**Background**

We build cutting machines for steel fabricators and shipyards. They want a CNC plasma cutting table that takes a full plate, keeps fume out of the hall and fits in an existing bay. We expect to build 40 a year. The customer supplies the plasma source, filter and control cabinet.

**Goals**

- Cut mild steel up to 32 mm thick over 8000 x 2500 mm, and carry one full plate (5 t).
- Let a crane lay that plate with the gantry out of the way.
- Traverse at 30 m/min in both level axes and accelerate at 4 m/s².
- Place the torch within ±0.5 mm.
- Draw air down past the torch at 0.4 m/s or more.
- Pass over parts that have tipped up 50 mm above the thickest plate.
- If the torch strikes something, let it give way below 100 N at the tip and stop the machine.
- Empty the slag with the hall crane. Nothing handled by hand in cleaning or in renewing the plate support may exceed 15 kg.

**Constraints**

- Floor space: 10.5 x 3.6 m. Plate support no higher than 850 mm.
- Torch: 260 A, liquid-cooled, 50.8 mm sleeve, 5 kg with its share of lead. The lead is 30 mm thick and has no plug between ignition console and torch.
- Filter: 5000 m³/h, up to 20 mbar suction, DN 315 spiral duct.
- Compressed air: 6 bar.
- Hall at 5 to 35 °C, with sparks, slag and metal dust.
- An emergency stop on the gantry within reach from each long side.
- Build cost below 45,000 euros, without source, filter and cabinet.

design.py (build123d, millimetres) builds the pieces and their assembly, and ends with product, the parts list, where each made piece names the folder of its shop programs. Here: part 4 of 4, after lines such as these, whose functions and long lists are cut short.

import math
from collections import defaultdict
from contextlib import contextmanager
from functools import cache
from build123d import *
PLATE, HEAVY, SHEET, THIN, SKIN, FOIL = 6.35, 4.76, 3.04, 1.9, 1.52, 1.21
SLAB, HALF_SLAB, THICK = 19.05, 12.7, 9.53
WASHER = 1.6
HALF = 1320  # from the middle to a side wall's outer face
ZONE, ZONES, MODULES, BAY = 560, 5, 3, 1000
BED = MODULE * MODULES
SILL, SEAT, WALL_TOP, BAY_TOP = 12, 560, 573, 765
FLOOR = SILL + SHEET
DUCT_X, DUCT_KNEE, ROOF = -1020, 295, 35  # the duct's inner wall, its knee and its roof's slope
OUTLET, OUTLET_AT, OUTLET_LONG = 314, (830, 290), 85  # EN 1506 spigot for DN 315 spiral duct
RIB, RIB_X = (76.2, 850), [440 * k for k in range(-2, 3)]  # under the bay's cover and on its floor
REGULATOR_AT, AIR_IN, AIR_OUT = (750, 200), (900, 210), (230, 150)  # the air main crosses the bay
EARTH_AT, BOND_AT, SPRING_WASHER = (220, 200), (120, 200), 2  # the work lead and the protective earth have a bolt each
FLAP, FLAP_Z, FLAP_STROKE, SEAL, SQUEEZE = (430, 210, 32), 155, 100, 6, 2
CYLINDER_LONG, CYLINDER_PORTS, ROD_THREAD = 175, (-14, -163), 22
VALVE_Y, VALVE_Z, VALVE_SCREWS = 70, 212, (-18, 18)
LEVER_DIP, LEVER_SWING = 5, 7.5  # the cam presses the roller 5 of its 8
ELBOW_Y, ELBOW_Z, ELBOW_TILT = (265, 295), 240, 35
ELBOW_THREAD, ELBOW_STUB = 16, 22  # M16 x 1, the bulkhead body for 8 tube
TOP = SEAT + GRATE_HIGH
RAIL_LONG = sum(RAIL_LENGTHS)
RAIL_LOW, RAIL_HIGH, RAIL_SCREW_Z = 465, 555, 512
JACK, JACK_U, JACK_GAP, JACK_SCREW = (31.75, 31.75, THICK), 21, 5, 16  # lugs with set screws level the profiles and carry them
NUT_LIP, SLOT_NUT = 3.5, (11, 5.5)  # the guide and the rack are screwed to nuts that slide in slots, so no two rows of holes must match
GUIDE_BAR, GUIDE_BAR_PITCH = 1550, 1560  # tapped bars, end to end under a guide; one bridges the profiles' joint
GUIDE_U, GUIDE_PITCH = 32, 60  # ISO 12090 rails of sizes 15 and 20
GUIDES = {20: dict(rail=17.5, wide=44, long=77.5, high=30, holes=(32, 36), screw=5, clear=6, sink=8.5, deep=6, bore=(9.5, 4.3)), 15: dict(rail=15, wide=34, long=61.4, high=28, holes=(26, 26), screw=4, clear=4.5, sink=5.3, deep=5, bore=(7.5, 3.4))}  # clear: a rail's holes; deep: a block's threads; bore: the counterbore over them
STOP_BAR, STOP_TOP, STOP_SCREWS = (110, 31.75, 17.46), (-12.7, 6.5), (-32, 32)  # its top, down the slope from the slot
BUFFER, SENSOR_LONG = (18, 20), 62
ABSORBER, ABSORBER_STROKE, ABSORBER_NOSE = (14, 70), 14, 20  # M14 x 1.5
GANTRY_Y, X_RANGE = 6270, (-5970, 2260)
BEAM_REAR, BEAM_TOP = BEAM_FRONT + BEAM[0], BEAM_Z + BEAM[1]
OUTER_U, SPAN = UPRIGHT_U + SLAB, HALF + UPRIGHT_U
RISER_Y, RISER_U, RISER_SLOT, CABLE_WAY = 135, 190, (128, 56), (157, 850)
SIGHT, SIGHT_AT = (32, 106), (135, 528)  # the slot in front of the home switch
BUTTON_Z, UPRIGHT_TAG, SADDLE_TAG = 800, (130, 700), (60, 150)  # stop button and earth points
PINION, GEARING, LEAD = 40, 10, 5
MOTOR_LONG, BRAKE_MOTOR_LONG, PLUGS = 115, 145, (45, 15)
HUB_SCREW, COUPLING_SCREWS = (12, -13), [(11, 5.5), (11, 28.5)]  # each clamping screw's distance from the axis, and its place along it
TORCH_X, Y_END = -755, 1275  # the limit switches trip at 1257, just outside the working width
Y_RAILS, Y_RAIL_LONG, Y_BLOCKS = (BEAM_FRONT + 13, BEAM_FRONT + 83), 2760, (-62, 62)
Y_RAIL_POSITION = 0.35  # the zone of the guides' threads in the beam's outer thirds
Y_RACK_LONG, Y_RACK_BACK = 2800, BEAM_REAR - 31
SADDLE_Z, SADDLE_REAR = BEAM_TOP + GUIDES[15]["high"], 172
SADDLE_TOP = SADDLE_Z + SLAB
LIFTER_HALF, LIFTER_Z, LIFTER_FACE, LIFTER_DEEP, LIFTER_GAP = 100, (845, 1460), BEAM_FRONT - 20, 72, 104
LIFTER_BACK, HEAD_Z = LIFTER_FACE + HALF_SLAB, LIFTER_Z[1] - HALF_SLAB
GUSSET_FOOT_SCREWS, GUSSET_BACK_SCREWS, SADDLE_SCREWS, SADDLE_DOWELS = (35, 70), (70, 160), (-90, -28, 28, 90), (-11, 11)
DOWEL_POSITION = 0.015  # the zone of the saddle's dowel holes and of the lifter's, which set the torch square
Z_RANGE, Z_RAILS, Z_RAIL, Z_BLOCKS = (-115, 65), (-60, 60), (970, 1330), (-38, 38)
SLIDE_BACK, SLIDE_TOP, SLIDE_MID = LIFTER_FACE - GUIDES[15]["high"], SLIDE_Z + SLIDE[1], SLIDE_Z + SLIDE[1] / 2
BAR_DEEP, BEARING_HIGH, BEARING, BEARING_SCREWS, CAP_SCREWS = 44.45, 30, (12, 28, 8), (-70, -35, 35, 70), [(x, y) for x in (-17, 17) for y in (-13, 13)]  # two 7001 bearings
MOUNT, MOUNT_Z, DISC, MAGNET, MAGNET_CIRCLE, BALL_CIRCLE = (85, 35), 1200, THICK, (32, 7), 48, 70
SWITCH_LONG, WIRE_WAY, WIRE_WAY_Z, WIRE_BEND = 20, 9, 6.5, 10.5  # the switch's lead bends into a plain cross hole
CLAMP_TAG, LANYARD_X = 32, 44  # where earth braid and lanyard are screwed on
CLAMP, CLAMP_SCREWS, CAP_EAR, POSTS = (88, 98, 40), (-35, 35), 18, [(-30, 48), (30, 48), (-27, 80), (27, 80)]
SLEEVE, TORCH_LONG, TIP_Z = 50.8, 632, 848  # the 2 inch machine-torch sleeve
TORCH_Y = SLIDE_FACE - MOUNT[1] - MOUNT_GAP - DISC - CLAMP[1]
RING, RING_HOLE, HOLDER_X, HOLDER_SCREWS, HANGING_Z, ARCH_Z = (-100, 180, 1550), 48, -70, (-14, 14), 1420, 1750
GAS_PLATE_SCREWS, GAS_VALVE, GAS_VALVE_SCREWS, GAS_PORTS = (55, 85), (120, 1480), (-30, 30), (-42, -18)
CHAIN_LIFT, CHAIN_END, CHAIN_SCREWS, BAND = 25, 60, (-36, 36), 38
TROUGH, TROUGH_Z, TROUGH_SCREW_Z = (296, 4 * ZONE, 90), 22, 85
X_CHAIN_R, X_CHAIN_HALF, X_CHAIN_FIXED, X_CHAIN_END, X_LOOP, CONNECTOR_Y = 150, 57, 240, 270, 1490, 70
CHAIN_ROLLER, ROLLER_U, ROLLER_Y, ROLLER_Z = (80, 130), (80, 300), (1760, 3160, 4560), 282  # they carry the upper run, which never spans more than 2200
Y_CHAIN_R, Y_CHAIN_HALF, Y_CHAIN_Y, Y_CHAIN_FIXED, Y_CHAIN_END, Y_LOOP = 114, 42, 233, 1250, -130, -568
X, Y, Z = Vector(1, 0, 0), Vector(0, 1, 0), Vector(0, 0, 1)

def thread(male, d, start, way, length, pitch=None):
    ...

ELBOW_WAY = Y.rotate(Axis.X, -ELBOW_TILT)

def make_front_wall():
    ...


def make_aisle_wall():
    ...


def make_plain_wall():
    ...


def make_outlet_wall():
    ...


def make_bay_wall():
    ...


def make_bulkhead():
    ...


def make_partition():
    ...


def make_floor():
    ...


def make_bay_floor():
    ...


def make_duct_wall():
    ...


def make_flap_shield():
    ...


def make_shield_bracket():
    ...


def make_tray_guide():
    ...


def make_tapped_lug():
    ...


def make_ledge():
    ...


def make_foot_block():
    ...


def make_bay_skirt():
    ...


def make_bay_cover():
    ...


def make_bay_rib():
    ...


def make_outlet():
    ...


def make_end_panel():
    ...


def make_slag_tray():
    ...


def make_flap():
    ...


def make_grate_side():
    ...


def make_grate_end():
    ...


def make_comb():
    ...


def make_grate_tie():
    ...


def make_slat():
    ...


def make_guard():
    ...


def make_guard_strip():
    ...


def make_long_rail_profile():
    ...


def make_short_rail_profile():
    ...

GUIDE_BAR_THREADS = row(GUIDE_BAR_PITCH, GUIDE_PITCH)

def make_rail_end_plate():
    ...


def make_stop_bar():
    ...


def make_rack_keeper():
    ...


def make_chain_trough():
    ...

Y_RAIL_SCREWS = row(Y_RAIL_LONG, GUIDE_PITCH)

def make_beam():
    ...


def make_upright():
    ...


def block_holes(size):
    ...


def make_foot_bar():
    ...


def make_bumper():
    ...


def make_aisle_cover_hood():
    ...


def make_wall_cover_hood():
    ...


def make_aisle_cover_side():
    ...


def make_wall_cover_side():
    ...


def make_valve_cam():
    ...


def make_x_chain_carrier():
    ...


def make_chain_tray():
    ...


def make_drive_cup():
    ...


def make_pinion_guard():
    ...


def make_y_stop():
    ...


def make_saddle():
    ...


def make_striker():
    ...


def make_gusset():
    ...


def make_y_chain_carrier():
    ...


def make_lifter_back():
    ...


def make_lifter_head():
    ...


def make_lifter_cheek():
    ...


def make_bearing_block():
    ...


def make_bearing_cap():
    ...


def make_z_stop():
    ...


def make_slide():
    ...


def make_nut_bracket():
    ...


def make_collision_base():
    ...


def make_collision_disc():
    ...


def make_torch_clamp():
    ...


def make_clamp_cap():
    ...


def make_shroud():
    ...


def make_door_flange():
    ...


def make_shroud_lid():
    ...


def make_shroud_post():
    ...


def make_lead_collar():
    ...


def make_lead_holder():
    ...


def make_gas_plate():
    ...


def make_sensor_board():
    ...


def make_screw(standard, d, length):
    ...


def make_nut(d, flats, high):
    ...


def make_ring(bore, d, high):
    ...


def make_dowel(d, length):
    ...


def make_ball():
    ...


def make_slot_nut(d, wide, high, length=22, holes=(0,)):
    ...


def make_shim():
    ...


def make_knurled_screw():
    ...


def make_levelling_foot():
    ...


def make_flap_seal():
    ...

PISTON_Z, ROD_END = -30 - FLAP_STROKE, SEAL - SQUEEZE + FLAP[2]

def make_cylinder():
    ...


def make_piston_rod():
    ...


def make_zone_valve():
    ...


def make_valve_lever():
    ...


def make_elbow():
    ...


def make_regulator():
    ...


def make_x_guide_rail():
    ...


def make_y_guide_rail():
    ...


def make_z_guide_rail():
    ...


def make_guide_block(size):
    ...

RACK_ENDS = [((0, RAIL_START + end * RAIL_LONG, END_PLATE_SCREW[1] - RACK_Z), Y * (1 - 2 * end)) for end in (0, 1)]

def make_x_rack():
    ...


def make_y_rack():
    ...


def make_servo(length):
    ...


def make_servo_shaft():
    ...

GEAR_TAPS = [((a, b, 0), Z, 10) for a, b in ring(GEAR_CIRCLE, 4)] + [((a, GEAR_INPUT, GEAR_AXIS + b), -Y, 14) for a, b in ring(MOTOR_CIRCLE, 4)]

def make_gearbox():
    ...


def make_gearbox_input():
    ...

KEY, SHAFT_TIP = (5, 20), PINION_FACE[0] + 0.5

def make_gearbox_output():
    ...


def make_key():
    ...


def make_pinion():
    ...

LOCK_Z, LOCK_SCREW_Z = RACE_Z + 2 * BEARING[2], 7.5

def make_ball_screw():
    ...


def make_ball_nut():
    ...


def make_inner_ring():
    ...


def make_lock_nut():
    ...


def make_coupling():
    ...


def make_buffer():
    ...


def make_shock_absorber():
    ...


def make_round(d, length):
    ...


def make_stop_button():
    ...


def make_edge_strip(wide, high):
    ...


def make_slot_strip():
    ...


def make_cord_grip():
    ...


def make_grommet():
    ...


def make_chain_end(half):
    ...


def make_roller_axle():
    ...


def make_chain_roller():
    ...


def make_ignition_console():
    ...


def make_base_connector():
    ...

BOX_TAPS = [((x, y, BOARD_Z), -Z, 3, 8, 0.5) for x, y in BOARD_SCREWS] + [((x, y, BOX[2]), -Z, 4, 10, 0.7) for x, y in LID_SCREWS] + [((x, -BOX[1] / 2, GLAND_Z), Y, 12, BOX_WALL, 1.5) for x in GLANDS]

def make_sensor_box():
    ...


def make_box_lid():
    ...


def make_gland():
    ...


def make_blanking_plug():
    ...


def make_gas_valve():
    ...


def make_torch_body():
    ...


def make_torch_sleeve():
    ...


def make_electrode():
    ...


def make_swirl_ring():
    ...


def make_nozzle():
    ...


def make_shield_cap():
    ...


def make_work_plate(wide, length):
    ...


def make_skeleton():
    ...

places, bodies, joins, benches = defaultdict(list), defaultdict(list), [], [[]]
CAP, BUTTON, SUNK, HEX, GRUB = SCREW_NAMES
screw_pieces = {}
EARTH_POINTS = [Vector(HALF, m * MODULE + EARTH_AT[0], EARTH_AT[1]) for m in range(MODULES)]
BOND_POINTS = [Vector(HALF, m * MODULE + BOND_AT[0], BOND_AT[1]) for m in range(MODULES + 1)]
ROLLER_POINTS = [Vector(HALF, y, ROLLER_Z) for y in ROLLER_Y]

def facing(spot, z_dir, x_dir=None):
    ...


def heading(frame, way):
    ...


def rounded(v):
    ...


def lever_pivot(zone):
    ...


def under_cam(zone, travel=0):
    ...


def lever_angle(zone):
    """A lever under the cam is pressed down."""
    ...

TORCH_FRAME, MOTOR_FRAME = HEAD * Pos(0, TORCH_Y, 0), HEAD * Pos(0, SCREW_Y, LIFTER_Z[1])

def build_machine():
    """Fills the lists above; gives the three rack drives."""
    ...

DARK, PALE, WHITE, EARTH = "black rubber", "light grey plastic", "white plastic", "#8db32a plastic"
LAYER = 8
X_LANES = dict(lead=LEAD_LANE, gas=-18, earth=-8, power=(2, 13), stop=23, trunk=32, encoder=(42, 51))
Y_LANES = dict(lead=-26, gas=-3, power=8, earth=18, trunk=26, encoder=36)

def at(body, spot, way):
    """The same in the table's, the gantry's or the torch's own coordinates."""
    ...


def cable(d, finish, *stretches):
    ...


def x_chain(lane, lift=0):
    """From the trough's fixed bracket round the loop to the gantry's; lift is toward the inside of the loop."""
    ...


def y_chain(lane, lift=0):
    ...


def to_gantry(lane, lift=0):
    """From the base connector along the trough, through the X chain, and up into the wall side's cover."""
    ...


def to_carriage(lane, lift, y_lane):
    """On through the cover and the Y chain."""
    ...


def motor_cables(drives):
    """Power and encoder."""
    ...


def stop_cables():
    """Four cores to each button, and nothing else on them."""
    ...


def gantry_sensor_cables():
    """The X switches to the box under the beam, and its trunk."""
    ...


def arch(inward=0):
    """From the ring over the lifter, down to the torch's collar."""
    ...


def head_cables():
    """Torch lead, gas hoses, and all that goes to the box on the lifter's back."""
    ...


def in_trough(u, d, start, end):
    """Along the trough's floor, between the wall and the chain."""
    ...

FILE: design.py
def air_tubes():
    """The main runs in the ledge from valve to valve; each valve has two tubes through the wall to its cylinder. What lies in the fume is copper."""
    middle, entry, outlet = Vector(HALF + 20, BED + REGULATOR_AT[0], REGULATOR_AT[1] + 10), Vector(HALF, BED + AIR_IN[0], AIR_IN[1]), Vector(-HALF, BED + AIR_OUT[0], AIR_OUT[1])
    yield cable(8, WHITE, [at("table", (HALF + RISER_U - 25, CONNECTOR_Y, TROUGH_Z + 60), Z)], in_trough(75, 8, CONNECTOR_Y + 300, middle.Y - 450), [at("table", middle - Y * 38, Y)])
    yield cable(8, WHITE, [at("table", middle + Y * 38, Y), at("table", entry + X * 12 - Y * 17, Y)])
    on_ribs = [at("table", (x, y, FLOOR + RIB[0] + 4), Vector(outlet.X - entry.X, outlet.Y - entry.Y)) for x, y in ((RIB_X[-1], entry.Y - 100), (RIB_X[0], outlet.Y + 100))]  # its clips aren't drawn
    yield cable(8, "copper", [at("table", entry - X * ELBOW_STUB, -X)], on_ribs, [at("table", outlet + X * ELBOW_STUB, -X)])
    x, feed = -HALF - 11, [at("table", outlet - X * 12 - Y * 17, -Y)]  # the tee under each valve, and the plug in the last, are drawn as two ports
    for k in reversed(range(ZONES * MODULES)):
        start, valve = ZONE * k, ZONE * (k + 1) + VALVE_Y
        yield cable(8, WHITE, feed, [at("table", (x, valve + 50, VALVE_Z - 68), -Y), at("table", (x, valve + 12, VALVE_Z - 30), Z)])
        feed = [at("table", (x, valve - 12, VALVE_Z - 30), -Z), at("table", (x, valve - 50, VALVE_Z - 68), -Y)]
        for y, port, dip, inlet in zip(ELBOW_Y, CYLINDER_PORTS, (44, 54), (-3, -15)):
            elbow = Vector(-HALF - 12, start + y, ELBOW_Z)
            yield cable(8, WHITE, [at("table", elbow + ELBOW_WAY * 17, ELBOW_WAY), at("table", (x, start + y + 150, VALVE_Z - dip), Y), at("table", (x, valve - 38, VALVE_Z + inlet), Y)])
            inside = DUCT_X - SHEET + port
            yield cable(8, "copper", [at("table", elbow + X * (12 + ELBOW_STUB), X), at("table", (inside - 43, start + y, ELBOW_Z), X), at("table", (inside, start + ZONE / 2, FLAP_Z + 32), -Z)])


def from_bolt_to_bolt(d, finish, u, source, points, reach):
    """From the base connector to the first section of the table, and on from each to the next."""
    def hanging(point, side):
        way = Y + Z * -side
        return [at("table", point + Vector(d / 2 + 1, side * reach, -reach), way), at("table", point + Vector(u, side * 90, -90), way)][::side]
    yield cable(d, finish, [at("table", (HALF + source, CONNECTOR_Y, TROUGH_Z + 60), Z)], hanging(points[0], -1)[1:])
    for a, b in zip(points, points[1:]):
        yield cable(d, finish, hanging(a, 1), in_trough(u, d, a.Y + 350, b.Y - 350), hanging(b, -1))


def earths():
    lane = X_LANES["earth"]
    yield from from_bolt_to_bolt(5, EARTH, 55, RISER_U - 70, BOND_POINTS, 6)
    yield cable(5, EARTH, to_gantry(lane, LAYER), [at("gantry", (HALF + 150, 100, 600), Z - X), at("gantry", (HALF + OUTER_U + 3, UPRIGHT_TAG[0], UPRIGHT_TAG[1] - 6), Z)])
    yield cable(5, EARTH, to_carriage(lane, -LAYER, Y_LANES["earth"]), [at("carriage", (SADDLE_TAG[0], 215, SADDLE_TOP + 40), -Y - Z), at("carriage", (SADDLE_TAG[0], SADDLE_TAG[1] + 6, SADDLE_TOP + 3), -Y)])
    down = [at("slide", (-40, TORCH_Y, TIP_Z + TORCH_LONG + 30), -Z), at("slide", (-CLAMP[0] / 2 - 2, TORCH_Y + CLAMP_TAG, MOUNT_Z + 6), -Z)]
    yield cable(3.5, EARTH, [at("carriage", (0, LIFTER_BACK + 2, HANGING_Z + 6), Y + Z), at("carriage", (-75, 150, 1470), Y)], arch(-17)[:-1], down)


def lay_cables(drives):
    bands = [cable(BAND, "black plastic", chain(side * (half + BAND / 2))) for chain, half in ((x_chain, X_CHAIN_HALF), (y_chain, Y_CHAIN_HALF)) for side in (-1, 1)]  # the chains' side bands
    work_lead = from_bolt_to_bolt(14, DARK, 30, RISER_U - 50, EARTH_POINTS, 8)
    return [*bands, *work_lead, *earths(), *motor_cables(drives), *stop_cables(), *gantry_sensor_cables(), *head_cables(), *air_tubes()]


if __name__ == "__main__":
    drives = build_machine()
    assembly = Compound(children=[
        *[place * make_floor() for place in places["Floor"]],  # Floor
        *[place * make_bulkhead() for place in places["Bulkhead"]],  # Bulkhead
        *[place * make_front_wall() for place in places["Front wall"]],  # Front wall
        *[place * make_plain_wall() for place in places["Plain wall"]],  # Plain wall
        *[place * make_duct_wall() for place in places["Duct wall"]],  # Duct wall
        *[place * make_partition() for place in places["Partition"]],  # Partition
        *[place * make_tapped_lug() for place in places["Tapped lug"]],  # Tapped lug
        *[place * make_ledge() for place in places["Ledge"]],  # Ledge
        *[place * make_foot_block() for place in places["Foot block"]],  # Foot block
        *[place * make_shield_bracket() for place in places["Shield bracket"]],  # Shield bracket
        *[place * make_tray_guide() for place in places["Tray guide"]],  # Tray guide
        *[place * make_flap_shield() for place in places["Flap shield"]],  # Flap shield
        *[place * make_levelling_foot() for place in places["Levelling foot"]],  # Levelling foot
        *[place * make_nut(20, 30, 10) for place in places["Thin nut M20"]],  # Thin nut M20
        *[place * make_aisle_wall() for place in places["Aisle wall"]],  # Aisle wall
        *[place * make_nut(12, 18, 10.8) for place in places["Nut M12"]],  # Nut M12
        *[place * make_bay_floor() for place in places["Bay floor"]],  # Bay floor
        *[place * make_outlet_wall() for place in places["Outlet wall"]],  # Outlet wall
        *[place * make_bay_wall() for place in places["Bay wall"]],  # Bay wall
        *[place * make_bay_skirt() for place in places["Bay skirt"]],  # Bay skirt
        *[place * make_outlet() for place in places["Outlet"]],  # Outlet
        *[place * make_ring(OUTLET, OUTLET + 8, 24) for place in places["Duct clip"]],  # Duct clip
        *[place * make_end_panel() for place in places["End panel"]],  # End panel
        *[place * make_ring(6.4, 12, WASHER) for place in places["Washer M6"]],  # Washer M6
        *[place * make_ring(8.4, 22, 3) for place in places["Earth lug"]],  # Earth lug
        *[place * make_ring(8.4, 16, WASHER) for place in places["Earth terminal"]],  # Earth terminal
        *[place * make_ring(8.4, 18, SPRING_WASHER) for place in places["Spring washer"]],  # Spring washer
        *[place * make_nut(8, 13, 6.8) for place in places["Nut M8"]],  # Nut M8
        *[place * make_cylinder() for place in places["Flap cylinder"]],  # Flap cylinder
        *[place * make_piston_rod() for place in places["Piston rod"]],  # Piston rod
        *[place * make_nut(30, 41, 10) for place in places["Cylinder nut"]],  # Cylinder nut
        *[place * make_flap_seal() for place in places["Flap seal"]],  # Flap seal
        *[place * make_flap() for place in places["Flap"]],  # Flap
        *[place * make_nut(10, 16, 10) for place in places["Rod nut"]],  # Rod nut
        *[place * make_slag_tray() for place in places["Slag tray"]],  # Slag tray
        *[place * make_zone_valve() for place in places["Zone valve"]],  # Zone valve
        *[place * make_valve_lever() for place in places["Valve lever"]],  # Valve lever
        *[place * make_regulator() for place in places["Air regulator"]],  # Air regulator
        *[place * make_elbow() for place in places["Elbow"]],  # Elbow
        *[place * make_long_rail_profile() for place in places["Long rail profile"]],  # Long rail profile
        *[place * make_short_rail_profile() for place in places["Short rail profile"]],  # Short rail profile
        *[place * make_ring(8.4, 16, WASHER) for place in places["Washer M8"]],  # Washer M8
        *[place * make_shim() for place in places["Shim pack"]],  # Shim pack
        *[place * make_x_guide_rail() for place in places["X guide rail"]],  # X guide rail
        *[place * make_guide_block(20) for place in places["X guide block"]],  # X guide block
        *[place * make_x_rack() for place in places["X rack"]],  # X rack
        *[place * make_rack_keeper() for place in places["Rack keeper"]],  # Rack keeper
        *[place * make_slot_nut(6, 11.4, 5.5, STOP_BAR[0], STOP_SCREWS) for place in places["Slot bar"]],  # Slot bar
        *[place * make_stop_bar() for place in places["Stop bar"]],  # Stop bar
        *[place * make_rail_end_plate() for place in places["Rail end plate"]],  # Rail end plate
        *[place * make_chain_trough() for place in places["Chain trough"]],  # Chain trough
        *[place * make_base_connector() for place in places["Base connector"]],  # Base connector
        *[place * make_chain_end(X_CHAIN_HALF) for place in places["X chain end"]],  # X chain end
        *[place * make_nut(6, 10, 5.2) for place in places["Nut M6"]],  # Nut M6
        *[place * make_roller_axle() for place in places["Roller axle"]],  # Roller axle
        *[place * make_chain_roller() for place in places["Chain roller"]],  # Chain roller
        *[place * make_ignition_console() for place in places["Ignition console"]],  # Ignition console
        *[place * make_bay_cover() for place in places["Bay cover"]],  # Bay cover
        *[place * make_bay_rib() for place in places["Bay rib"]],  # Bay rib
        *[place * make_grate_side() for place in places["Grate side"]],  # Grate side
        *[place * make_grate_end() for place in places["Grate end"]],  # Grate end
        *[place * make_comb() for place in places["Comb"]],  # Comb
        *[place * make_grate_tie() for place in places["Grate tie"]],  # Grate tie
        *[place * make_slat() for place in places["Slat"]],  # Slat
        *[place * make_skeleton() for place in places["Skeleton"]],  # Skeleton
        *[place * make_work_plate(700, 2600) for place in places["Work plate"]],  # Work plate
        *[place * make_foot_bar() for place in places["Foot bar"]],  # Foot bar
        *[place * make_guard() for place in places["Guard"]],  # Guard
        *[place * make_guard_strip() for place in places["Guard strip"]],  # Guard strip
        *[place * make_upright() for place in places["Upright"]],  # Upright
        *[place * make_pinion_guard() for place in places["Pinion guard"]],  # Pinion guard
        *[place * make_bumper() for place in places["Bumper"]],  # Bumper
        *[place * make_shock_absorber() for place in places["Shock absorber"]],  # Shock absorber
        *[place * make_nut(ABSORBER[0], 17, 5) for place in places["Absorber nut"]],  # Absorber nut
        *[place * make_buffer() for place in places["Buffer"]],  # Buffer
        *[place * make_dowel(8, 30) for place in places["Dowel"]],  # Dowel
        *[place * make_round(12, SENSOR_LONG) for place in places["Proximity switch"]],  # Proximity switch
        *[place * make_nut(12, 18, 6) for place in places["Thin nut M12x1"]],  # Thin nut M12x1
        *[place * make_beam() for place in places["Beam"]],  # Beam
        *[place * make_y_guide_rail() for place in places["Y guide rail"]],  # Y guide rail
        *[place * make_guide_block(15) for place in places["Y guide block"]],  # Y guide block
        *[place * make_y_rack() for place in places["Y rack"]],  # Y rack
        *[place * make_y_stop() for place in places["Y stop"]],  # Y stop
        *[place * make_slot_nut(8, 17, 7.5) for place in places["Slot nut M8"]],  # Slot nut M8
        *[place * make_slot_nut(6, *SLOT_NUT) for place in places["Slot nut M6"]],  # Slot nut M6
        *[place * make_slot_nut(5, *SLOT_NUT, GUIDE_BAR, tuple(GUIDE_BAR_THREADS)) for place in places["Guide slot bar"]],  # Guide slot bar
        *[place * make_chain_tray() for place in places["Chain tray"]],  # Chain tray
        *[place * make_chain_end(Y_CHAIN_HALF) for place in places["Y chain end"]],  # Y chain end
        *[place * make_sensor_box() for place in places["Sensor box"]],  # Sensor box
        *[place * make_ring(5.3, 10, 1) for place in places["Sealing washer"]],  # Sealing washer
        *[place * make_sensor_board() for place in places["Sensor board"]],  # Sensor board
        *[place * make_gland() for place in places["Gland"]],  # Gland
        *[place * make_blanking_plug() for place in places["Blanking plug"]],  # Blanking plug
        *[place * make_box_lid() for place in places["Box lid"]],  # Box lid
        *[place * make_box_lid() for place in places["Metal lid"]],  # Metal lid
        *[place * make_drive_cup() for place in places["Drive cup"]],  # Drive cup
        *[place * make_gearbox() for place in places["Gearbox"]],  # Gearbox
        *[place * make_gearbox_input() for place in places["Gearbox input"]],  # Gearbox input
        *[place * make_gearbox_output() for place in places["Gearbox output"]],  # Gearbox output
        *[place * make_key() for place in places["Key"]],  # Key
        *[place * make_pinion() for place in places["X pinion"]],  # X pinion
        *[place * make_ring(5.5, 20, 2) for place in places["Pinion washer"]],  # Pinion washer
        *[place * make_servo(MOTOR_LONG) for place in places["Servo"]],  # Servo
        *[place * make_servo_shaft() for place in places["Servo shaft"]],  # Servo shaft
        *[place * make_valve_cam() for place in places["Valve cam"]],  # Valve cam
        *[place * make_cord_grip() for place in places["Cord grip"]],  # Cord grip
        *[place * make_aisle_cover_hood() for place in places["Aisle cover hood"]],  # Aisle cover hood
        *[place * make_aisle_cover_side() for place in places["Aisle cover side"]],  # Aisle cover side
        *[place * make_stop_button() for place in places["Stop button"]],  # Stop button
        *[place * make_nut(22, 27, 6) for place in places["Button nut"]],  # Button nut
        *[place * make_edge_strip(*SIGHT) for place in places["Sight trim"]],  # Sight trim
        *[place * make_ring(6.4, 12, WASHER) for place in places["Earth tag"]],  # Earth tag
        *[place * make_x_chain_carrier() for place in places["X chain carrier"]],  # X chain carrier
        *[place * make_wall_cover_hood() for place in places["Wall cover hood"]],  # Wall cover hood
        *[place * make_wall_cover_side() for place in places["Wall cover side"]],  # Wall cover side
        *[place * make_slot_strip() for place in places["Edge strip"]],  # Edge strip
        *[place * make_saddle() for place in places["Saddle"]],  # Saddle
        *[place * make_striker() for place in places["Striker"]],  # Striker
        *[place * make_gusset() for place in places["Gusset"]],  # Gusset
        *[place * make_lifter_back() for place in places["Lifter back"]],  # Lifter back
        *[place * make_lead_holder() for place in places["Lead holder"]],  # Lead holder
        *[place * make_grommet() for place in places["Grommet"]],  # Grommet
        *[place * make_pinion() for place in places["Y pinion"]],  # Y pinion
        *[place * make_y_chain_carrier() for place in places["Y chain carrier"]],  # Y chain carrier
        *[place * make_z_guide_rail() for place in places["Z guide rail"]],  # Z guide rail
        *[place * make_guide_block(15) for place in places["Z guide block"]],  # Z guide block
        *[place * make_z_stop() for place in places["Z stop"]],  # Z stop
        *[place * make_bearing_block() for place in places["Bearing block"]],  # Bearing block
        *[place * make_ring(22.9, *BEARING[1:]) for place in places["Bearing outer ring"]],  # Bearing outer ring
        *[place * make_inner_ring() for place in places["Bearing inner ring"]],  # Bearing inner ring
        *[place * make_ball_screw() for place in places["Ball screw"]],  # Ball screw
        *[place * make_ball_nut() for place in places["Ball nut"]],  # Ball nut
        *[place * make_lock_nut() for place in places["Lock nut"]],  # Lock nut
        *[place * make_bearing_cap() for place in places["Bearing cap"]],  # Bearing cap
        *[place * make_coupling() for place in places["Coupling"]],  # Coupling
        *[place * make_nut_bracket() for place in places["Nut bracket"]],  # Nut bracket
        *[place * make_collision_base() for place in places["Collision base"]],  # Collision base
        *[place * make_round(*MAGNET) for place in places["Pot magnet"]],  # Pot magnet
        *[place * make_ball() for place in places["Ball"]],  # Ball
        *[place * make_round(8, SWITCH_LONG) for place in places["Collision switch"]],  # Collision switch
        *[place * make_slide() for place in places["Slide"]],  # Slide
        *[place * make_lifter_head() for place in places["Lifter head"]],  # Lifter head
        *[place * make_servo(BRAKE_MOTOR_LONG) for place in places["Brake servo"]],  # Brake servo

        *[place * make_servo_shaft() for place in places["Brake servo shaft"]],  # Brake servo shaft
        *[place * make_lifter_cheek() for place in places["Lifter cheek"]],  # Lifter cheek
        *[place * make_gas_plate() for place in places["Gas plate"]],  # Gas plate
        *[place * make_gas_valve() for place in places["Gas valve"]],  # Gas valve
        *[place * make_torch_clamp() for place in places["Torch clamp"]],  # Torch clamp
        *[place * make_collision_disc() for place in places["Collision disc"]],  # Collision disc
        *[place * make_torch_sleeve() for place in places["Torch sleeve"]],  # Torch sleeve
        *[place * make_torch_body() for place in places["Torch body"]],  # Torch body
        *[place * make_electrode() for place in places["Electrode"]],  # Electrode
        *[place * make_swirl_ring() for place in places["Swirl ring"]],  # Swirl ring
        *[place * make_nozzle() for place in places["Nozzle"]],  # Nozzle
        *[place * make_shield_cap() for place in places["Shield cap"]],  # Shield cap
        *[place * make_clamp_cap() for place in places["Clamp cap"]],  # Clamp cap
        *[place * make_lead_collar() for place in places["Lead collar"]],  # Lead collar
        *[place * make_shroud() for place in places["Shroud"]],  # Shroud
        *[place * make_shroud_lid() for place in places["Shroud lid"]],  # Shroud lid
        *[place * make_shroud_post() for place in places["Shroud post"]],  # Shroud post
        *[place * make_ring(6.4, 12, WASHER) for place in places["Lanyard eye"]],  # Lanyard eye
        *[place * make_door_flange() for place in places["Door flange"]],  # Door flange
        *[place * make_knurled_screw() for place in places["Knurled screw"]],  # Knurled screw
        *[place * make_screw(SUNK, 4, 16) for place in places["Countersunk screw M4x16"]],  # Countersunk screw M4x16
        *[place * make_screw(SUNK, 5, 16) for place in places["Countersunk screw M5x16"]],  # Countersunk screw M5x16
        *[place * make_screw(SUNK, 6, 25) for place in places["Countersunk screw M6x25"]],  # Countersunk screw M6x25
        *[place * make_screw(HEX, 8, 20) for place in places["Hex bolt M8x20"]],  # Hex bolt M8x20
        *[place * make_screw(HEX, 12, 30) for place in places["Hex bolt M12x30"]],  # Hex bolt M12x30
        *[place * make_screw(GRUB, 4, 4) for place in places["Set screw M4x4"]],  # Set screw M4x4
        *[place * make_screw(GRUB, 5, 6) for place in places["Set screw M5x6"]],  # Set screw M5x6
        *[place * make_screw(GRUB, 8, JACK_SCREW) for place in places["Set screw M8x16"]],  # Set screw M8x16
        *[place * make_screw(CAP, 3, 8) for place in places["Cap screw M3x8"]],  # Cap screw M3x8
        *[place * make_screw(CAP, 4, 12) for place in places["Cap screw M4x12"]],  # Cap screw M4x12
        *[place * make_screw(CAP, 4, 20) for place in places["Cap screw M4x20"]],  # Cap screw M4x20
        *[place * make_screw(CAP, 4, 30) for place in places["Cap screw M4x30"]],  # Cap screw M4x30
        *[place * make_screw(CAP, 5, 12) for place in places["Cap screw M5x12"]],  # Cap screw M5x12
        *[place * make_screw(CAP, 5, 16) for place in places["Cap screw M5x16"]],  # Cap screw M5x16
        *[place * make_screw(CAP, 5, 20) for place in places["Cap screw M5x20"]],  # Cap screw M5x20
        *[place * make_screw(CAP, 5, 25) for place in places["Cap screw M5x25"]],  # Cap screw M5x25
        *[place * make_screw(CAP, 6, 12) for place in places["Cap screw M6x12"]],  # Cap screw M6x12
        *[place * make_screw(CAP, 6, 16) for place in places["Cap screw M6x16"]],  # Cap screw M6x16
        *[place * make_screw(CAP, 6, 20) for place in places["Cap screw M6x20"]],  # Cap screw M6x20
        *[place * make_screw(CAP, 6, 25) for place in places["Cap screw M6x25"]],  # Cap screw M6x25
        *[place * make_screw(CAP, 6, 30) for place in places["Cap screw M6x30"]],  # Cap screw M6x30
        *[place * make_screw(CAP, 6, 50) for place in places["Cap screw M6x50"]],  # Cap screw M6x50
        *[place * make_screw(CAP, 6, 55) for place in places["Cap screw M6x55"]],  # Cap screw M6x55
        *[place * make_screw(CAP, 8, 20) for place in places["Cap screw M8x20"]],  # Cap screw M8x20
        *[place * make_screw(CAP, 8, 30) for place in places["Cap screw M8x30"]],  # Cap screw M8x30
        *[place * make_screw(CAP, 8, 35) for place in places["Cap screw M8x35"]],  # Cap screw M8x35
        *[place * make_screw(CAP, 12, 45) for place in places["Cap screw M12x45"]],  # Cap screw M12x45
        *[place * make_screw(BUTTON, 4, 10) for place in places["Button screw M4x10"]],  # Button screw M4x10
        *[place * make_screw(BUTTON, 5, 12) for place in places["Button screw M5x12"]],  # Button screw M5x12
        *[place * make_screw(BUTTON, 6, 10) for place in places["Button screw M6x10"]],  # Button screw M6x10
        *[place * make_screw(BUTTON, 6, 12) for place in places["Button screw M6x12"]],  # Button screw M6x12
        *[place * make_screw(BUTTON, 6, 16) for place in places["Button screw M6x16"]],  # Button screw M6x16
        *[place * make_screw(BUTTON, 6, 25) for place in places["Button screw M6x25"]],  # Button screw M6x25
        *[place * make_screw(BUTTON, 6, 30) for place in places["Button screw M6x30"]],  # Button screw M6x30
        *[place * make_screw(BUTTON, 6, 35) for place in places["Button screw M6x35"]],  # Button screw M6x35
        *[place * make_screw(BUTTON, 8, 12) for place in places["Button screw M8x12"]],  # Button screw M8x12
        *[place * make_screw(BUTTON, 8, 14) for place in places["Button screw M8x14"]],  # Button screw M8x14
        *[place * make_screw(BUTTON, 8, 20) for place in places["Button screw M8x20"]],  # Button screw M8x20
    ])

    STEEL, STAINLESS, ALLOY, EXTRUSION = "mild steel S235", "stainless steel 304", "aluminium 6061-T6", "aluminium 6063-T6"
    BLUE, BLACK, GREY = "#2a2f9c paint", "#22211f paint", "dark grey paint"

    def made(material, finish, *names):
        return {name: {"folder": name.lower().replace(" ", "_"), "material": material, "finish": finish} for name in names}

    def bought(what, finish, material, grams=None, threads=None, **more):
        return {"bought": what, "finish": finish, "material": material, **({"grams": grams} if grams else {}), **({"threads": threads} if threads else {}), **more}

    def runner(what, size):
        g = GUIDES[size]
        return bought(what, "steel", "bearing steel 100Cr6", threads=[thread(False, g["screw"], (a, b, g["high"]), -Z, g["deep"]) for a, b in block_holes(size)])

    def placed(zone, spots):
        return {"general": "ISO 2768-mK", "features": [{"at": rounded(spot), "position": zone} for spot in spots]}

    X_GUIDE, Y_GUIDE, Z_GUIDE = (f"profile rail ball guide size {size}, {length} long, with sealed blocks" for size, length in ((20, RAIL_LONG), (15, Y_RAIL_LONG), (15, Z_RAIL[1] - Z_RAIL[0])))
    X_RACK_SET, Y_RACK_SET = (f"rack set module 2, hardened, {length} long in butted lengths, with a keyed pinion of 20 teeth" for length in (RAIL_LONG, Y_RACK_LONG))
    SERVO = "AC servo motor 230 V 400 W, 1.27 N m, 3000 rpm, 60 flange, with encoder"
    BRAKE_SERVO = SERVO + " and 24 V holding brake"
    GEARBOX = "right-angle planetary gearbox size 60, 10:1, 6 arcmin, with clamping hub"
    CYLINDER = "pneumatic cylinder 32 x 100, double-acting, non-rotating rod, nose mounted, with metal rod scraper and FKM seals"
    VALVE = "5/2 roller lever valve G1/8, spring return, with two adjustable exhaust throttle silencers"
    BALL_SCREW, BEARING_UNIT = "ball screw 16 x 5 with flanged nut and machined end", "angular contact ball bearing 7001, 12 x 28 x 8"
    TORCH = "liquid-cooled plasma machine torch 260 A with 50.8 sleeve and consumables"
    CHAIN_SUPPORT = "flanged support roller 80 x 220 for cable chains, on sealed bearings, with M20 stud"
    BOX_UNIT = "die-cast enclosure 150 x 80 x 64, IP65"
    ZONE_NUMBERS = range(1, ZONES * MODULES + 1)
    PINION_RATIO = 360 / (math.pi * PINION)  # degrees of a pinion for each mm
    MOTOR_TORQUE, MOTOR_PEAK, X_LIMIT = 1.27, 3.8, 2.5  # the X amplifiers' limit spares the shock absorbers
    RACK_FORCE = GEARING * 0.9 / (PINION / 2000)  # N for each N m at the motor
    SCREW_FORCE = 2000 * math.pi * 0.9 / LEAD

    def spin(name, on, frame):
        return {"name": name, "type": "hinge", "on": on, "moves": name, "at": rounded(frame.position), "axis": rounded(heading(frame, Z))}

    def at_work(x, y):
        """The torch over a place, counted from where it stands, with the flap open whose valve the cam presses."""
        return {"X": y, "Y": x, **{f"flap {k}": FLAP_STROKE * under_cam(k - 1, y) for k in (9, 11, 12)}}

    CUT, PIERCE = TOP + HALF_SLAB + 4 - TIP_Z, TOP + HALF_SLAB + 10 - TIP_Z

    product = {
        "name": "CNC plasma cutting table 8000 x 2500",
        "yearly": 40,
        "pieces": {
            **made(STEEL, BLUE, "Front wall", "Aisle wall", "Plain wall", "Outlet wall", "Bay wall", "Bulkhead", "Partition", "Floor", "Bay floor", "Duct wall", "Shield bracket", "Tray guide", "Tapped lug", "Ledge", "Foot block", "Bay skirt", "Bay cover", "Bay rib", "Outlet", "End panel", "Chain trough"),
            **made(STEEL, BLACK, "Grate side", "Grate end", "Comb", "Grate tie", "Guard strip", "Slag tray", "Flap shield", "Flap", "Chain tray", "X chain carrier", "Y chain carrier"),
            **made(STEEL, "blackened steel", "Slat", "Rail end plate", "Stop bar", "Y stop", "Bearing cap", "Valve cam"),  # the slats keep their black mill scale
            **made(STEEL, "zinc steel", "Lead holder", "Gas plate", "Collision disc"),
            **made("steel DC01", BLUE, "Aisle cover hood", "Aisle cover side", "Wall cover hood", "Wall cover side"),
            **made(STAINLESS, "stainless steel", "Guard", "Rack keeper", "Shroud", "Shroud lid", "Door flange"),
            **made(EXTRUSION, "aluminium", "Long rail profile", "Short rail profile", "Beam"),
            **made(ALLOY, "aluminium", "Upright", "Foot bar", "Bumper", "Drive cup", "Saddle", "Striker", "Gusset", "Lifter back", "Lifter head", "Bearing block", "Z stop", "Slide", "Nut bracket", "Collision base", "Torch clamp", "Clamp cap", "Shroud post", "Lead collar"),
            **made("aluminium 5052-H32", "aluminium", "Lifter cheek"),
            **made("PA12", "dark grey plastic", "Pinion guard"),
            **made("FR4", "green plastic", "Sensor board"),
            **screw_pieces,
            "Nut M6": {"bought": "ISO4032 M6"},
            "Nut M8": {"bought": "ISO4032 M8"},
            "Nut M12": {"bought": "ISO4032 M12"},
            "Thin nut M20": {"bought": "ISO4035 M20"},
            "Thin nut M12x1": {"bought": "ISO4035 M12x1"},
            "Washer M6": {"bought": "ISO7089 M6"},
            "Washer M8": {"bought": "ISO7089 M8"},
            "Dowel": {"bought": "ISO2338 8x30"},
            "Ball": {"bought": "BALL 8"},
            "Gland": {"bought": "GLAND M12"},
            "Rod nut": bought("all-metal lock nut ISO 10513 M10 x 1.25", "zinc steel", STEEL, threads=[thread(False, 10, (0, 0, 0), Z, 10, 1.25)]),
            "Sealing washer": bought("bonded sealing washer M5", "zinc steel", STEEL),
            "Earth tag": bought("serrated ring terminal M6 for 10 mm2", "copper", "copper"),
            "Pinion washer": bought("shaft end washer 5.5 x 20 x 2", "zinc steel", STEEL),
            "Key": bought("parallel key DIN 6885 A 5 x 5 x 20", "steel", "steel C45"),
            "Slot bar": bought("T-slot bar 110 long with two M6 threads", "zinc steel", STEEL, threads=[thread(False, 6, (0, y, 0), -Z, 5.5) for y in STOP_SCREWS]),
            "Slot nut M8": bought("T-slot nut M8", "zinc steel", STEEL, threads=[thread(False, 8, (0, 0, 0), -Z, 7.5)]),
            "Slot nut M6": bought("T-slot nut M6 with spring ball", "zinc steel", STEEL, threads=[thread(False, 6, (0, 0, 0), -Z, SLOT_NUT[1])]),
            "Guide slot bar": bought(f"T-slot bar {GUIDE_BAR} long with M5 threads at {GUIDE_PITCH} pitch", "zinc steel", STEEL, threads=[thread(False, 5, (0, y, 0), -Z, SLOT_NUT[1]) for y in GUIDE_BAR_THREADS]),
            "Levelling foot": bought("levelling foot M20 with 70 pad, 30 kN", "zinc steel", STEEL, threads=[thread(True, 20, (0, 0, 72), -Z, 64)]),
            "Duct clip": bought("duct clip 315, galvanised", "zinc steel", "galvanised steel DX51D"),
            "Earth lug": bought("tinned ring terminal M8 for 70 mm2", "nickel", "copper"),
            "Earth terminal": bought("tinned ring terminal M8 for 10 mm2", "nickel", "copper"),
            "Spring washer": bought("conical spring washer DIN 6796 M8, pressed flat", "zinc steel", "spring steel"),
            "Shim pack": bought("pack of slotted machinery shims 75 x 75, 3 thick", "stainless steel", STAINLESS),
            "Knurled screw": bought("knurled thumb screw DIN 464 M5 x 10", "stainless steel", STAINLESS, threads=[thread(True, 5, (0, 0, 0), -Z, 10)]),
            "Lanyard eye": bought("swaged eye M6 of a wire rope lanyard 2.5, 3 kN", "stainless steel", STAINLESS),
            "Blanking plug": bought("blanking plug M12 x 1.5 with seal", "grey plastic", "PA6", threads=[thread(True, 12, (0, 0, 0), -Z, 6, 1.5)]),
            "Shock absorber": bought("hydraulic shock absorber M14 x 1.5, 14 stroke, 35 J in an emergency stop", "blackened steel", "steel C45", 70, [thread(True, ABSORBER[0], (0, 0, 0), -Z, ABSORBER[1], 1.5)]),
            "Absorber nut": bought("lock nut M14 x 1.5 for a shock absorber", "blackened steel", "steel C45", threads=[thread(False, ABSORBER[0], (0, 0, 0), Z, 5, 1.5)]),
            "Roller axle": bought(CHAIN_SUPPORT, "zinc steel", "steel C45", threads=[thread(True, 20, (0, 0, SLAB), -Z, SLAB - 2)]),
            "Chain roller": bought(CHAIN_SUPPORT, "black plastic", "PA6", 900),
            "Ignition console": bought("high-frequency ignition console for a 260 A plasma torch, 10 kV, with coolant manifold", GREY, "steel DC01", 9000),
            "Flap cylinder": bought(CYLINDER, "aluminium", ALLOY, 520, [thread(True, 30, (0, 0, 26), -Z, 26, 1.5)]),
            "Piston rod": bought(CYLINDER, "chrome", STAINLESS, 190, [thread(True, 10, (0, 0, ROD_END + ROD_THREAD), -Z, ROD_THREAD, 1.25)]),
            "Cylinder nut": bought("nose nut M30 x 1.5", "zinc steel", STEEL, threads=[thread(False, 30, (0, 0, 0), Z, 10, 1.5)]),
            "Flap seal": bought("self-adhesive glass-fibre felt seal 15 x 6", "white felt", "felt", 40),
            "Zone valve": bought(VALVE, "aluminium", ALLOY, 160),
            "Valve lever": bought(VALVE, "zinc steel", STEEL, 25),
            "Elbow": bought("all-metal bulkhead swivel elbow M16 x 1, push-in at both ends for 8 tube, FKM seals", "nickel", "brass C360", 45, [thread(True, ELBOW_THREAD, (0, 0, 0), -Z, ELBOW_STUB, 1)]),
            "Air regulator": bought("filter regulator G1/4, set to 5 bar", GREY, ALLOY, 280),
            "X guide rail": bought(X_GUIDE, "steel", "bearing steel 100Cr6"),
            "X guide block": runner(X_GUIDE, 20),
            "Y guide rail": bought(Y_GUIDE, "steel", "bearing steel 100Cr6"),
            "Y guide block": runner(Y_GUIDE, 15),
            "Z guide rail": bought(Z_GUIDE, "steel", "bearing steel 100Cr6"),
            "Z guide block": runner(Z_GUIDE, 15),
            "X rack": bought(X_RACK_SET, "steel", "steel C45", threads=[thread(False, 6, spot, way, 14) for spot, way in RACK_ENDS]),
            "X pinion": bought(X_RACK_SET, "blackened steel", "steel C45"),
            "Y rack": bought(Y_RACK_SET, "steel", "steel C45"),
            "Y pinion": bought(Y_RACK_SET, "blackened steel", "steel C45"),
            "Servo": bought(SERVO, "black paint", ALLOY, 1150),
            "Servo shaft": bought(SERVO, "steel", "steel C45"),
            "Brake servo": bought(BRAKE_SERVO, "black paint", ALLOY, 1600),
            "Brake servo shaft": bought(BRAKE_SERVO, "steel", "steel C45"),
            "Gearbox": bought(GEARBOX, GREY, ALLOY, 1500, [thread(False, 5, *hole) for hole in GEAR_TAPS]),
            "Gearbox input": bought(GEARBOX, "steel", "steel C45", threads=[thread(False, 4, (HUB_SCREW[0], 0.5, HUB_SCREW[1]), Y, 12)]),
            "Gearbox output": bought(GEARBOX, "steel", "steel C45", threads=[thread(False, 5, (0, 0, SHAFT_TIP), Z, 12.5)]),
            "Ball screw": bought(BALL_SCREW, "steel", "bearing steel 100Cr6", threads=[thread(True, 12, (0, 0, LOCK_Z + 12), -Z, 12.5, 1)]),
            "Ball nut": bought(BALL_SCREW, "steel", "bearing steel 100Cr6"),
            "Bearing outer ring": bought(BEARING_UNIT, "steel", "bearing steel 100Cr6"),
            "Bearing inner ring": bought(BEARING_UNIT, "steel", "bearing steel 100Cr6"),
            "Lock nut": bought("bearing lock nut M12 x 1 with locking screw", "blackened steel", "steel C45", threads=[thread(False, 12, (0, 0, 0), Z, 11, 1), thread(False, 4, (0, -10.5, LOCK_SCREW_Z), Y, 4.5)]),
            "Coupling": bought("bellows coupling 10 to 14 with clamping hubs, 4.5 N m", "aluminium", ALLOY, 60, [thread(False, 4, (off, 0.5, z), Y, 10) for off, z in COUPLING_SCREWS]),
            "Buffer": bought("rubber buffer 18 x 20 with M6 stud", "black rubber", "rubber NR", 10, [thread(True, 6, (0, 0, 0), -Z, 10)]),
            "Proximity switch": bought("inductive proximity switch M12 x 1, 24 V PNP, 4 mm", "nickel", "brass C360", 30, [thread(True, 12, (0, 0, 0), Z, SENSOR_LONG, 1)]),
            "Collision switch": bought("inductive proximity switch M8 x 1, 24 V PNP, 2 mm", "nickel", "brass C360", 8, [thread(True, 8, (0, 0, 0), Z, SWITCH_LONG, 1)]),
            "Pot magnet": bought("neodymium pot magnet 32 x 7, 350 N", "nickel", STEEL),
            "Stop button": bought("emergency stop button 22 mm, two NC contacts, 24 V 2 A", "red plastic", "PA6", 60, [thread(True, 22, (0, 0, 0), -Z, 42, 1)]),
            "Button nut": bought("panel nut M22 x 1", "black plastic", "PA6", threads=[thread(False, 22, (0, 0, 0), Z, 6, 1)]),
            "Edge strip": bought("rubber edge grommet for 1.5 sheet", "black rubber", "rubber EPDM"),
            "Sight trim": bought("light rubber edge grommet for 1.5 sheet", "light grey plastic", "rubber EPDM"),
            "Cord grip": bought("strain relief comb 40 wide with four teeth and cable ties", "black plastic", "PA6-GF30"),
            "Grommet": bought("rubber grommet 48 for 6 sheet", "black rubber", "rubber EPDM"),
            "X chain end": bought("end bracket with strain relief and steel thread inserts for cable chain 114 x 34", "black plastic", "PA6-GF30", 260, [thread(False, 6, (a, 0, 0), Z, 8) for a in CHAIN_SCREWS]),
            "Y chain end": bought("end bracket with strain relief and steel thread inserts for cable chain 84 x 34", "black plastic", "PA6-GF30", 220, [thread(False, 6, (a, 0, 0), Z, 8) for a in CHAIN_SCREWS]),
            "Base connector": bought("heavy-duty modular connector in a surface housing, 500 V 16 A a pole, with gas modules and a 300 A contact for the work lead", "grey paint", ALLOY, 1200, [thread(False, 6, (a, 0, 0), Z, 10) for a in CHAIN_SCREWS]),
            "Sensor box": bought(BOX_UNIT, GREY, "aluminium A380", threads=[thread(False, d, spot, way, depth, pitch) for spot, way, d, depth, pitch in BOX_TAPS]),
            "Box lid": bought(BOX_UNIT + ", clear lid with seal", "clear", "PC"),
            "Metal lid": bought(BOX_UNIT + ", die-cast lid with seal", GREY, "aluminium A380"),
            "Gas valve": bought("twin off-valve block for plasma gas and shield gas, with filter, 24 V 2 x 10 W", "nickel", "brass C360", 1100, [thread(False, 6, (a, 0, 20), -Y, 14) for a in GAS_VALVE_SCREWS]),
            "Torch body": bought(TORCH, "stainless steel", "brass C360", 1000),
            "Torch sleeve": bought(TORCH, "aluminium", ALLOY),
            "Electrode": bought(TORCH, "copper", "copper"),
            "Swirl ring": bought(TORCH, "white plastic", "PTFE"),
            "Nozzle": bought(TORCH, "copper", "copper"),
            "Shield cap": bought(TORCH, "brass", "brass C360"),
            "Work plate": bought("steel plate to be cut, 700 x 2600 x 12.7", "#8a7a70 paint", STEEL, prop=True),
            "Skeleton": bought("steel plate with its parts cut out", "#7d746e paint", STEEL, prop=True),
        },
        "tolerances": {
            "Beam": placed(Y_RAIL_POSITION, [(x, y, BEAM_TOP - 5) for x in Y_RAIL_SCREWS for y in Y_RAILS if abs(x) > Y_RAIL_LONG / 6]),
            "Saddle": placed(DOWEL_POSITION, [(x, LIFTER_BACK + 5, SLAB / 2) for x in SADDLE_DOWELS]),
            "Lifter back": placed(DOWEL_POSITION, [(x, LIFTER_FACE + 5, SADDLE_Z + SLAB / 2) for x in SADDLE_DOWELS]),
        },
        "bodies": dict(bodies),
        "joins": joins,
        "joints": [
            {"name": "X", "type": "slide", "on": "table", "moves": "gantry", "at": [-HALF - GUIDE_U, GANTRY_Y, RAIL_HIGH + 10], "axis": [0, 1, 0], "range": list(X_RANGE)},
            {"name": "Y", "type": "slide", "on": "gantry", "moves": "carriage", "at": [TORCH_X, GANTRY_Y + Y_RAILS[0], BEAM_TOP + 10], "axis": [1, 0, 0], "range": [-Y_END - TORCH_X, Y_END - TORCH_X]},
            {"name": "Z", "type": "slide", "on": "carriage", "moves": "slide", "at": [TORCH_X + Z_RAILS[0], GANTRY_Y + LIFTER_FACE - 10, SLIDE_MID], "axis": [0, 0, 1], "range": list(Z_RANGE)},
            *[spin(f"{name} {part}", "carriage" if name == "Y" else "gantry", drive[frame]) for name, drive in drives.items() for part, frame in (("pinion", "face"), ("rotor", "flange"))],
            spin("Z screw", "carriage", MOTOR_FRAME),
            *[spin(f"roller {k + 1}", "table", facing(spot + X * sum(ROLLER_U) / 2, X)) for k, spot in enumerate(ROLLER_POINTS)],
            *[{"name": f"flap {k}", "type": "slide", "on": "table", "moves": f"flap {k}", "at": [DUCT_X, ZONE * (k - 0.5), FLAP_Z], "axis": [1, 0, 0], "range": [0, FLAP_STROKE]} for k in ZONE_NUMBERS],
            *[{"name": f"lever {k}", "type": "hinge", "on": "table", "moves": f"lever {k}", "at": rounded(lever_pivot(k - 1) - X * 11), "axis": [1, 0, 0], "range": [-LEVER_SWING - lever_angle(k - 1), -lever_angle(k - 1)]} for k in ZONE_NUMBERS],
        ],
        "stops": [
            *[{"joint": "X", "at": at, "between": [f"Shock absorber-{k}", f"Stop bar-{k}"]} for k, at in zip((1, 2), X_RANGE)],
            *[{"joint": "Y", "at": end * Y_END - TORCH_X, "between": [f"Buffer-{k}", f"Y stop-{k}"]} for k, end in ((1, -1), (2, 1))],
            {"joint": "Z", "at": Z_RANGE[1], "between": ["Buffer-3", "Bearing block-1"]},
            {"joint": "Z", "at": Z_RANGE[0], "between": ["Buffer-4", "Z stop-1"]},
            *[{"joint": f"flap {k}", "at": at, "between": [f"Piston rod-{k}", f"Flap cylinder-{k}"]} for k in ZONE_NUMBERS for at in (0, FLAP_STROKE)],
        ],
        "couples": [
            {"follows": "aisle pinion", "drive": "X", "ratio": -PINION_RATIO, "between": [drives["aisle"]["pinion"], "X rack-1"], "unit": True},
            {"follows": "wall pinion", "drive": "X", "ratio": PINION_RATIO, "between": [drives["wall"]["pinion"], "X rack-2"], "unit": True},
            {"follows": "Y pinion", "drive": "Y", "ratio": -PINION_RATIO, "between": [drives["Y"]["pinion"], "Y rack-1"], "unit": True},
            *[{"follows": f"{name} rotor", "drive": f"{name} pinion", "ratio": GEARING, "between": [drive["hub"], drive["output"]], "unit": True} for name, drive in drives.items()],
            {"follows": "Z screw", "drive": "Z", "ratio": -360 / LEAD, "between": ["Ball screw-1", "Ball nut-1"], "unit": True},
        ],
        "followers": [{"joint": f"lever {k}", "between": [f"Valve lever-{k}", "Valve cam-1"], "toward": 1} for k in ZONE_NUMBERS],
        "drives": [
            {"joint": "X", "by": [drives["aisle"]["motor"], drives["aisle"]["shaft"]], "rated": round(2 * MOTOR_TORQUE * RACK_FORCE, -1), "peak": round(2 * X_LIMIT * RACK_FORCE, -2), "speed": 500, "brake": False},
            {"joint": "Y", "by": [drives["Y"]["motor"], drives["Y"]["shaft"]], "rated": round(MOTOR_TORQUE * RACK_FORCE, -1), "peak": round(MOTOR_PEAK * RACK_FORCE, -2), "speed": 500, "brake": False},
            {"joint": "Z", "by": ["Brake servo-1", "Brake servo shaft-1"], "rated": round(MOTOR_TORQUE * SCREW_FORCE, -2), "peak": round(MOTOR_PEAK * SCREW_FORCE, -3), "speed": 250, "brake": True},
            *[{"joint": f"flap {k}", "by": [f"Flap cylinder-{k}", f"Piston rod-{k}"], "rated": 330, "peak": 400, "speed": 200, "brake": False} for k in ZONE_NUMBERS],  # each follows its lever by air, not the controller
        ],
        "tools": [{"on": "Torch clamp-1", "at": [TORCH_X, GANTRY_Y + TORCH_Y, TIP_Z], "payload_kg": 5}],
        # Electrics. The control cabinet (400 V three-phase, 16 A) and the plasma source stand apart: their lines end at the base connector and the ignition console.
        #   230 V, 4 x 2.8 A (8.4 A peak), four servo amplifiers: a 4 x 1.5 mm2 power cable to each motor; Z's has a pair for its brake. X's two amplifiers are limited to 2.5 N m
        #   5 V, 4 x 0.2 A, the same amplifiers: a shielded encoder cable to each motor
        #   24 V, 5 A, cabinet supply: Z brake 0.3 A, from the Z amplifier's brake output; a 12-core trunk to each sensor board, fused there at 2 A
        #     board under the beam: J1 aisle home, J3 wall home, J4 far limit; J2 and J5 are spare
        #     board on the lifter: J1 the plasma and the shield gas coil (0.42 A each, from two PLC outputs), J2 and J5 Y limits, J3 Z home, J4 collision switch
        #   Stop: each button's two NC contacts are potential-free, on a 4-core cable of their own. In the cabinet they lie in series in the safety relay's two pulsed channels,
        #     so that a cross-short trips it. It cuts the arc, brakes the axes and drops the amplifiers' contactor; so do the console's button and the light barrier, which belong to the installation
        #   Each supply has its breaker in the cabinet. Earth, 10 mm2: a wire to a bolt of its own on each section of the table, and one each to the gantry and the carriage;
        #     6 mm2 from the lifter to the torch clamp; each motor's is in its power cable. Paint is masked under every terminal, and the steel greased
        #   200 V DC, 260 A, plasma source: current, pilot arc (40 A) and coolant go to the ignition console, which adds the 10 kV starting spark. From there the braided torch lead
        #     (70 mm2, coolant, pilot arc, plate contact) runs to the torch without a plug, in its own bay of both chains. The work lead comes back from the three earth lugs
        #     the plate's current crosses slats, combs and partitions, whose bearing edges are masked from paint
        #   Air, from the base connector through the regulator at 5 bar: 15 roller valves, each with two tubes to its flap's cylinder
        #   Plasma gas and shield gas: each has its hose to the gas valve, its coil there, and its hose on to the torch
        "cables": lay_cables(drives),
        "order": benches[0],
        "show": [
            {"move": {**at_work(0, 0), "Z": PIERCE}, "seconds": 0.8},
            {"move": {"Z": CUT}, "seconds": 0.2},
            {"move": at_work(200, 0), "seconds": 0.4, "steady": True},
            {"move": at_work(200, 400), "seconds": 0.8, "steady": True},
            {"move": at_work(0, 400), "seconds": 0.4, "steady": True},
            {"move": at_work(0, 0), "seconds": 0.8, "steady": True},
            {"move": {"Z": 20}, "seconds": 0.7},
            {"move": at_work(1300, -1300), "seconds": 2.6, "steady": True},
        ],
        "carries": [{"on": [copy for copy in bodies["table"] if copy.startswith("Slat-")], "newtons": 49300}],  # a full plate of 32
        "spec": {
            "grams": 5500000,
            "size": [None, BED + BAY + 2 * SHEET, None],
            "flows": [{"of": "air", "bar": 0.02, "in": [0, ZONE * 3.5, SEAT - 20], "out": [20 - HALF - OUTLET_LONG, BED + OUTLET_AT[0], OUTLET_AT[1]], "open": {"flap 4": FLAP_STROKE}, "bore": 80}],  # fume, from a zone to the filter's duct; the 0.02 bar is suction
        },
    }
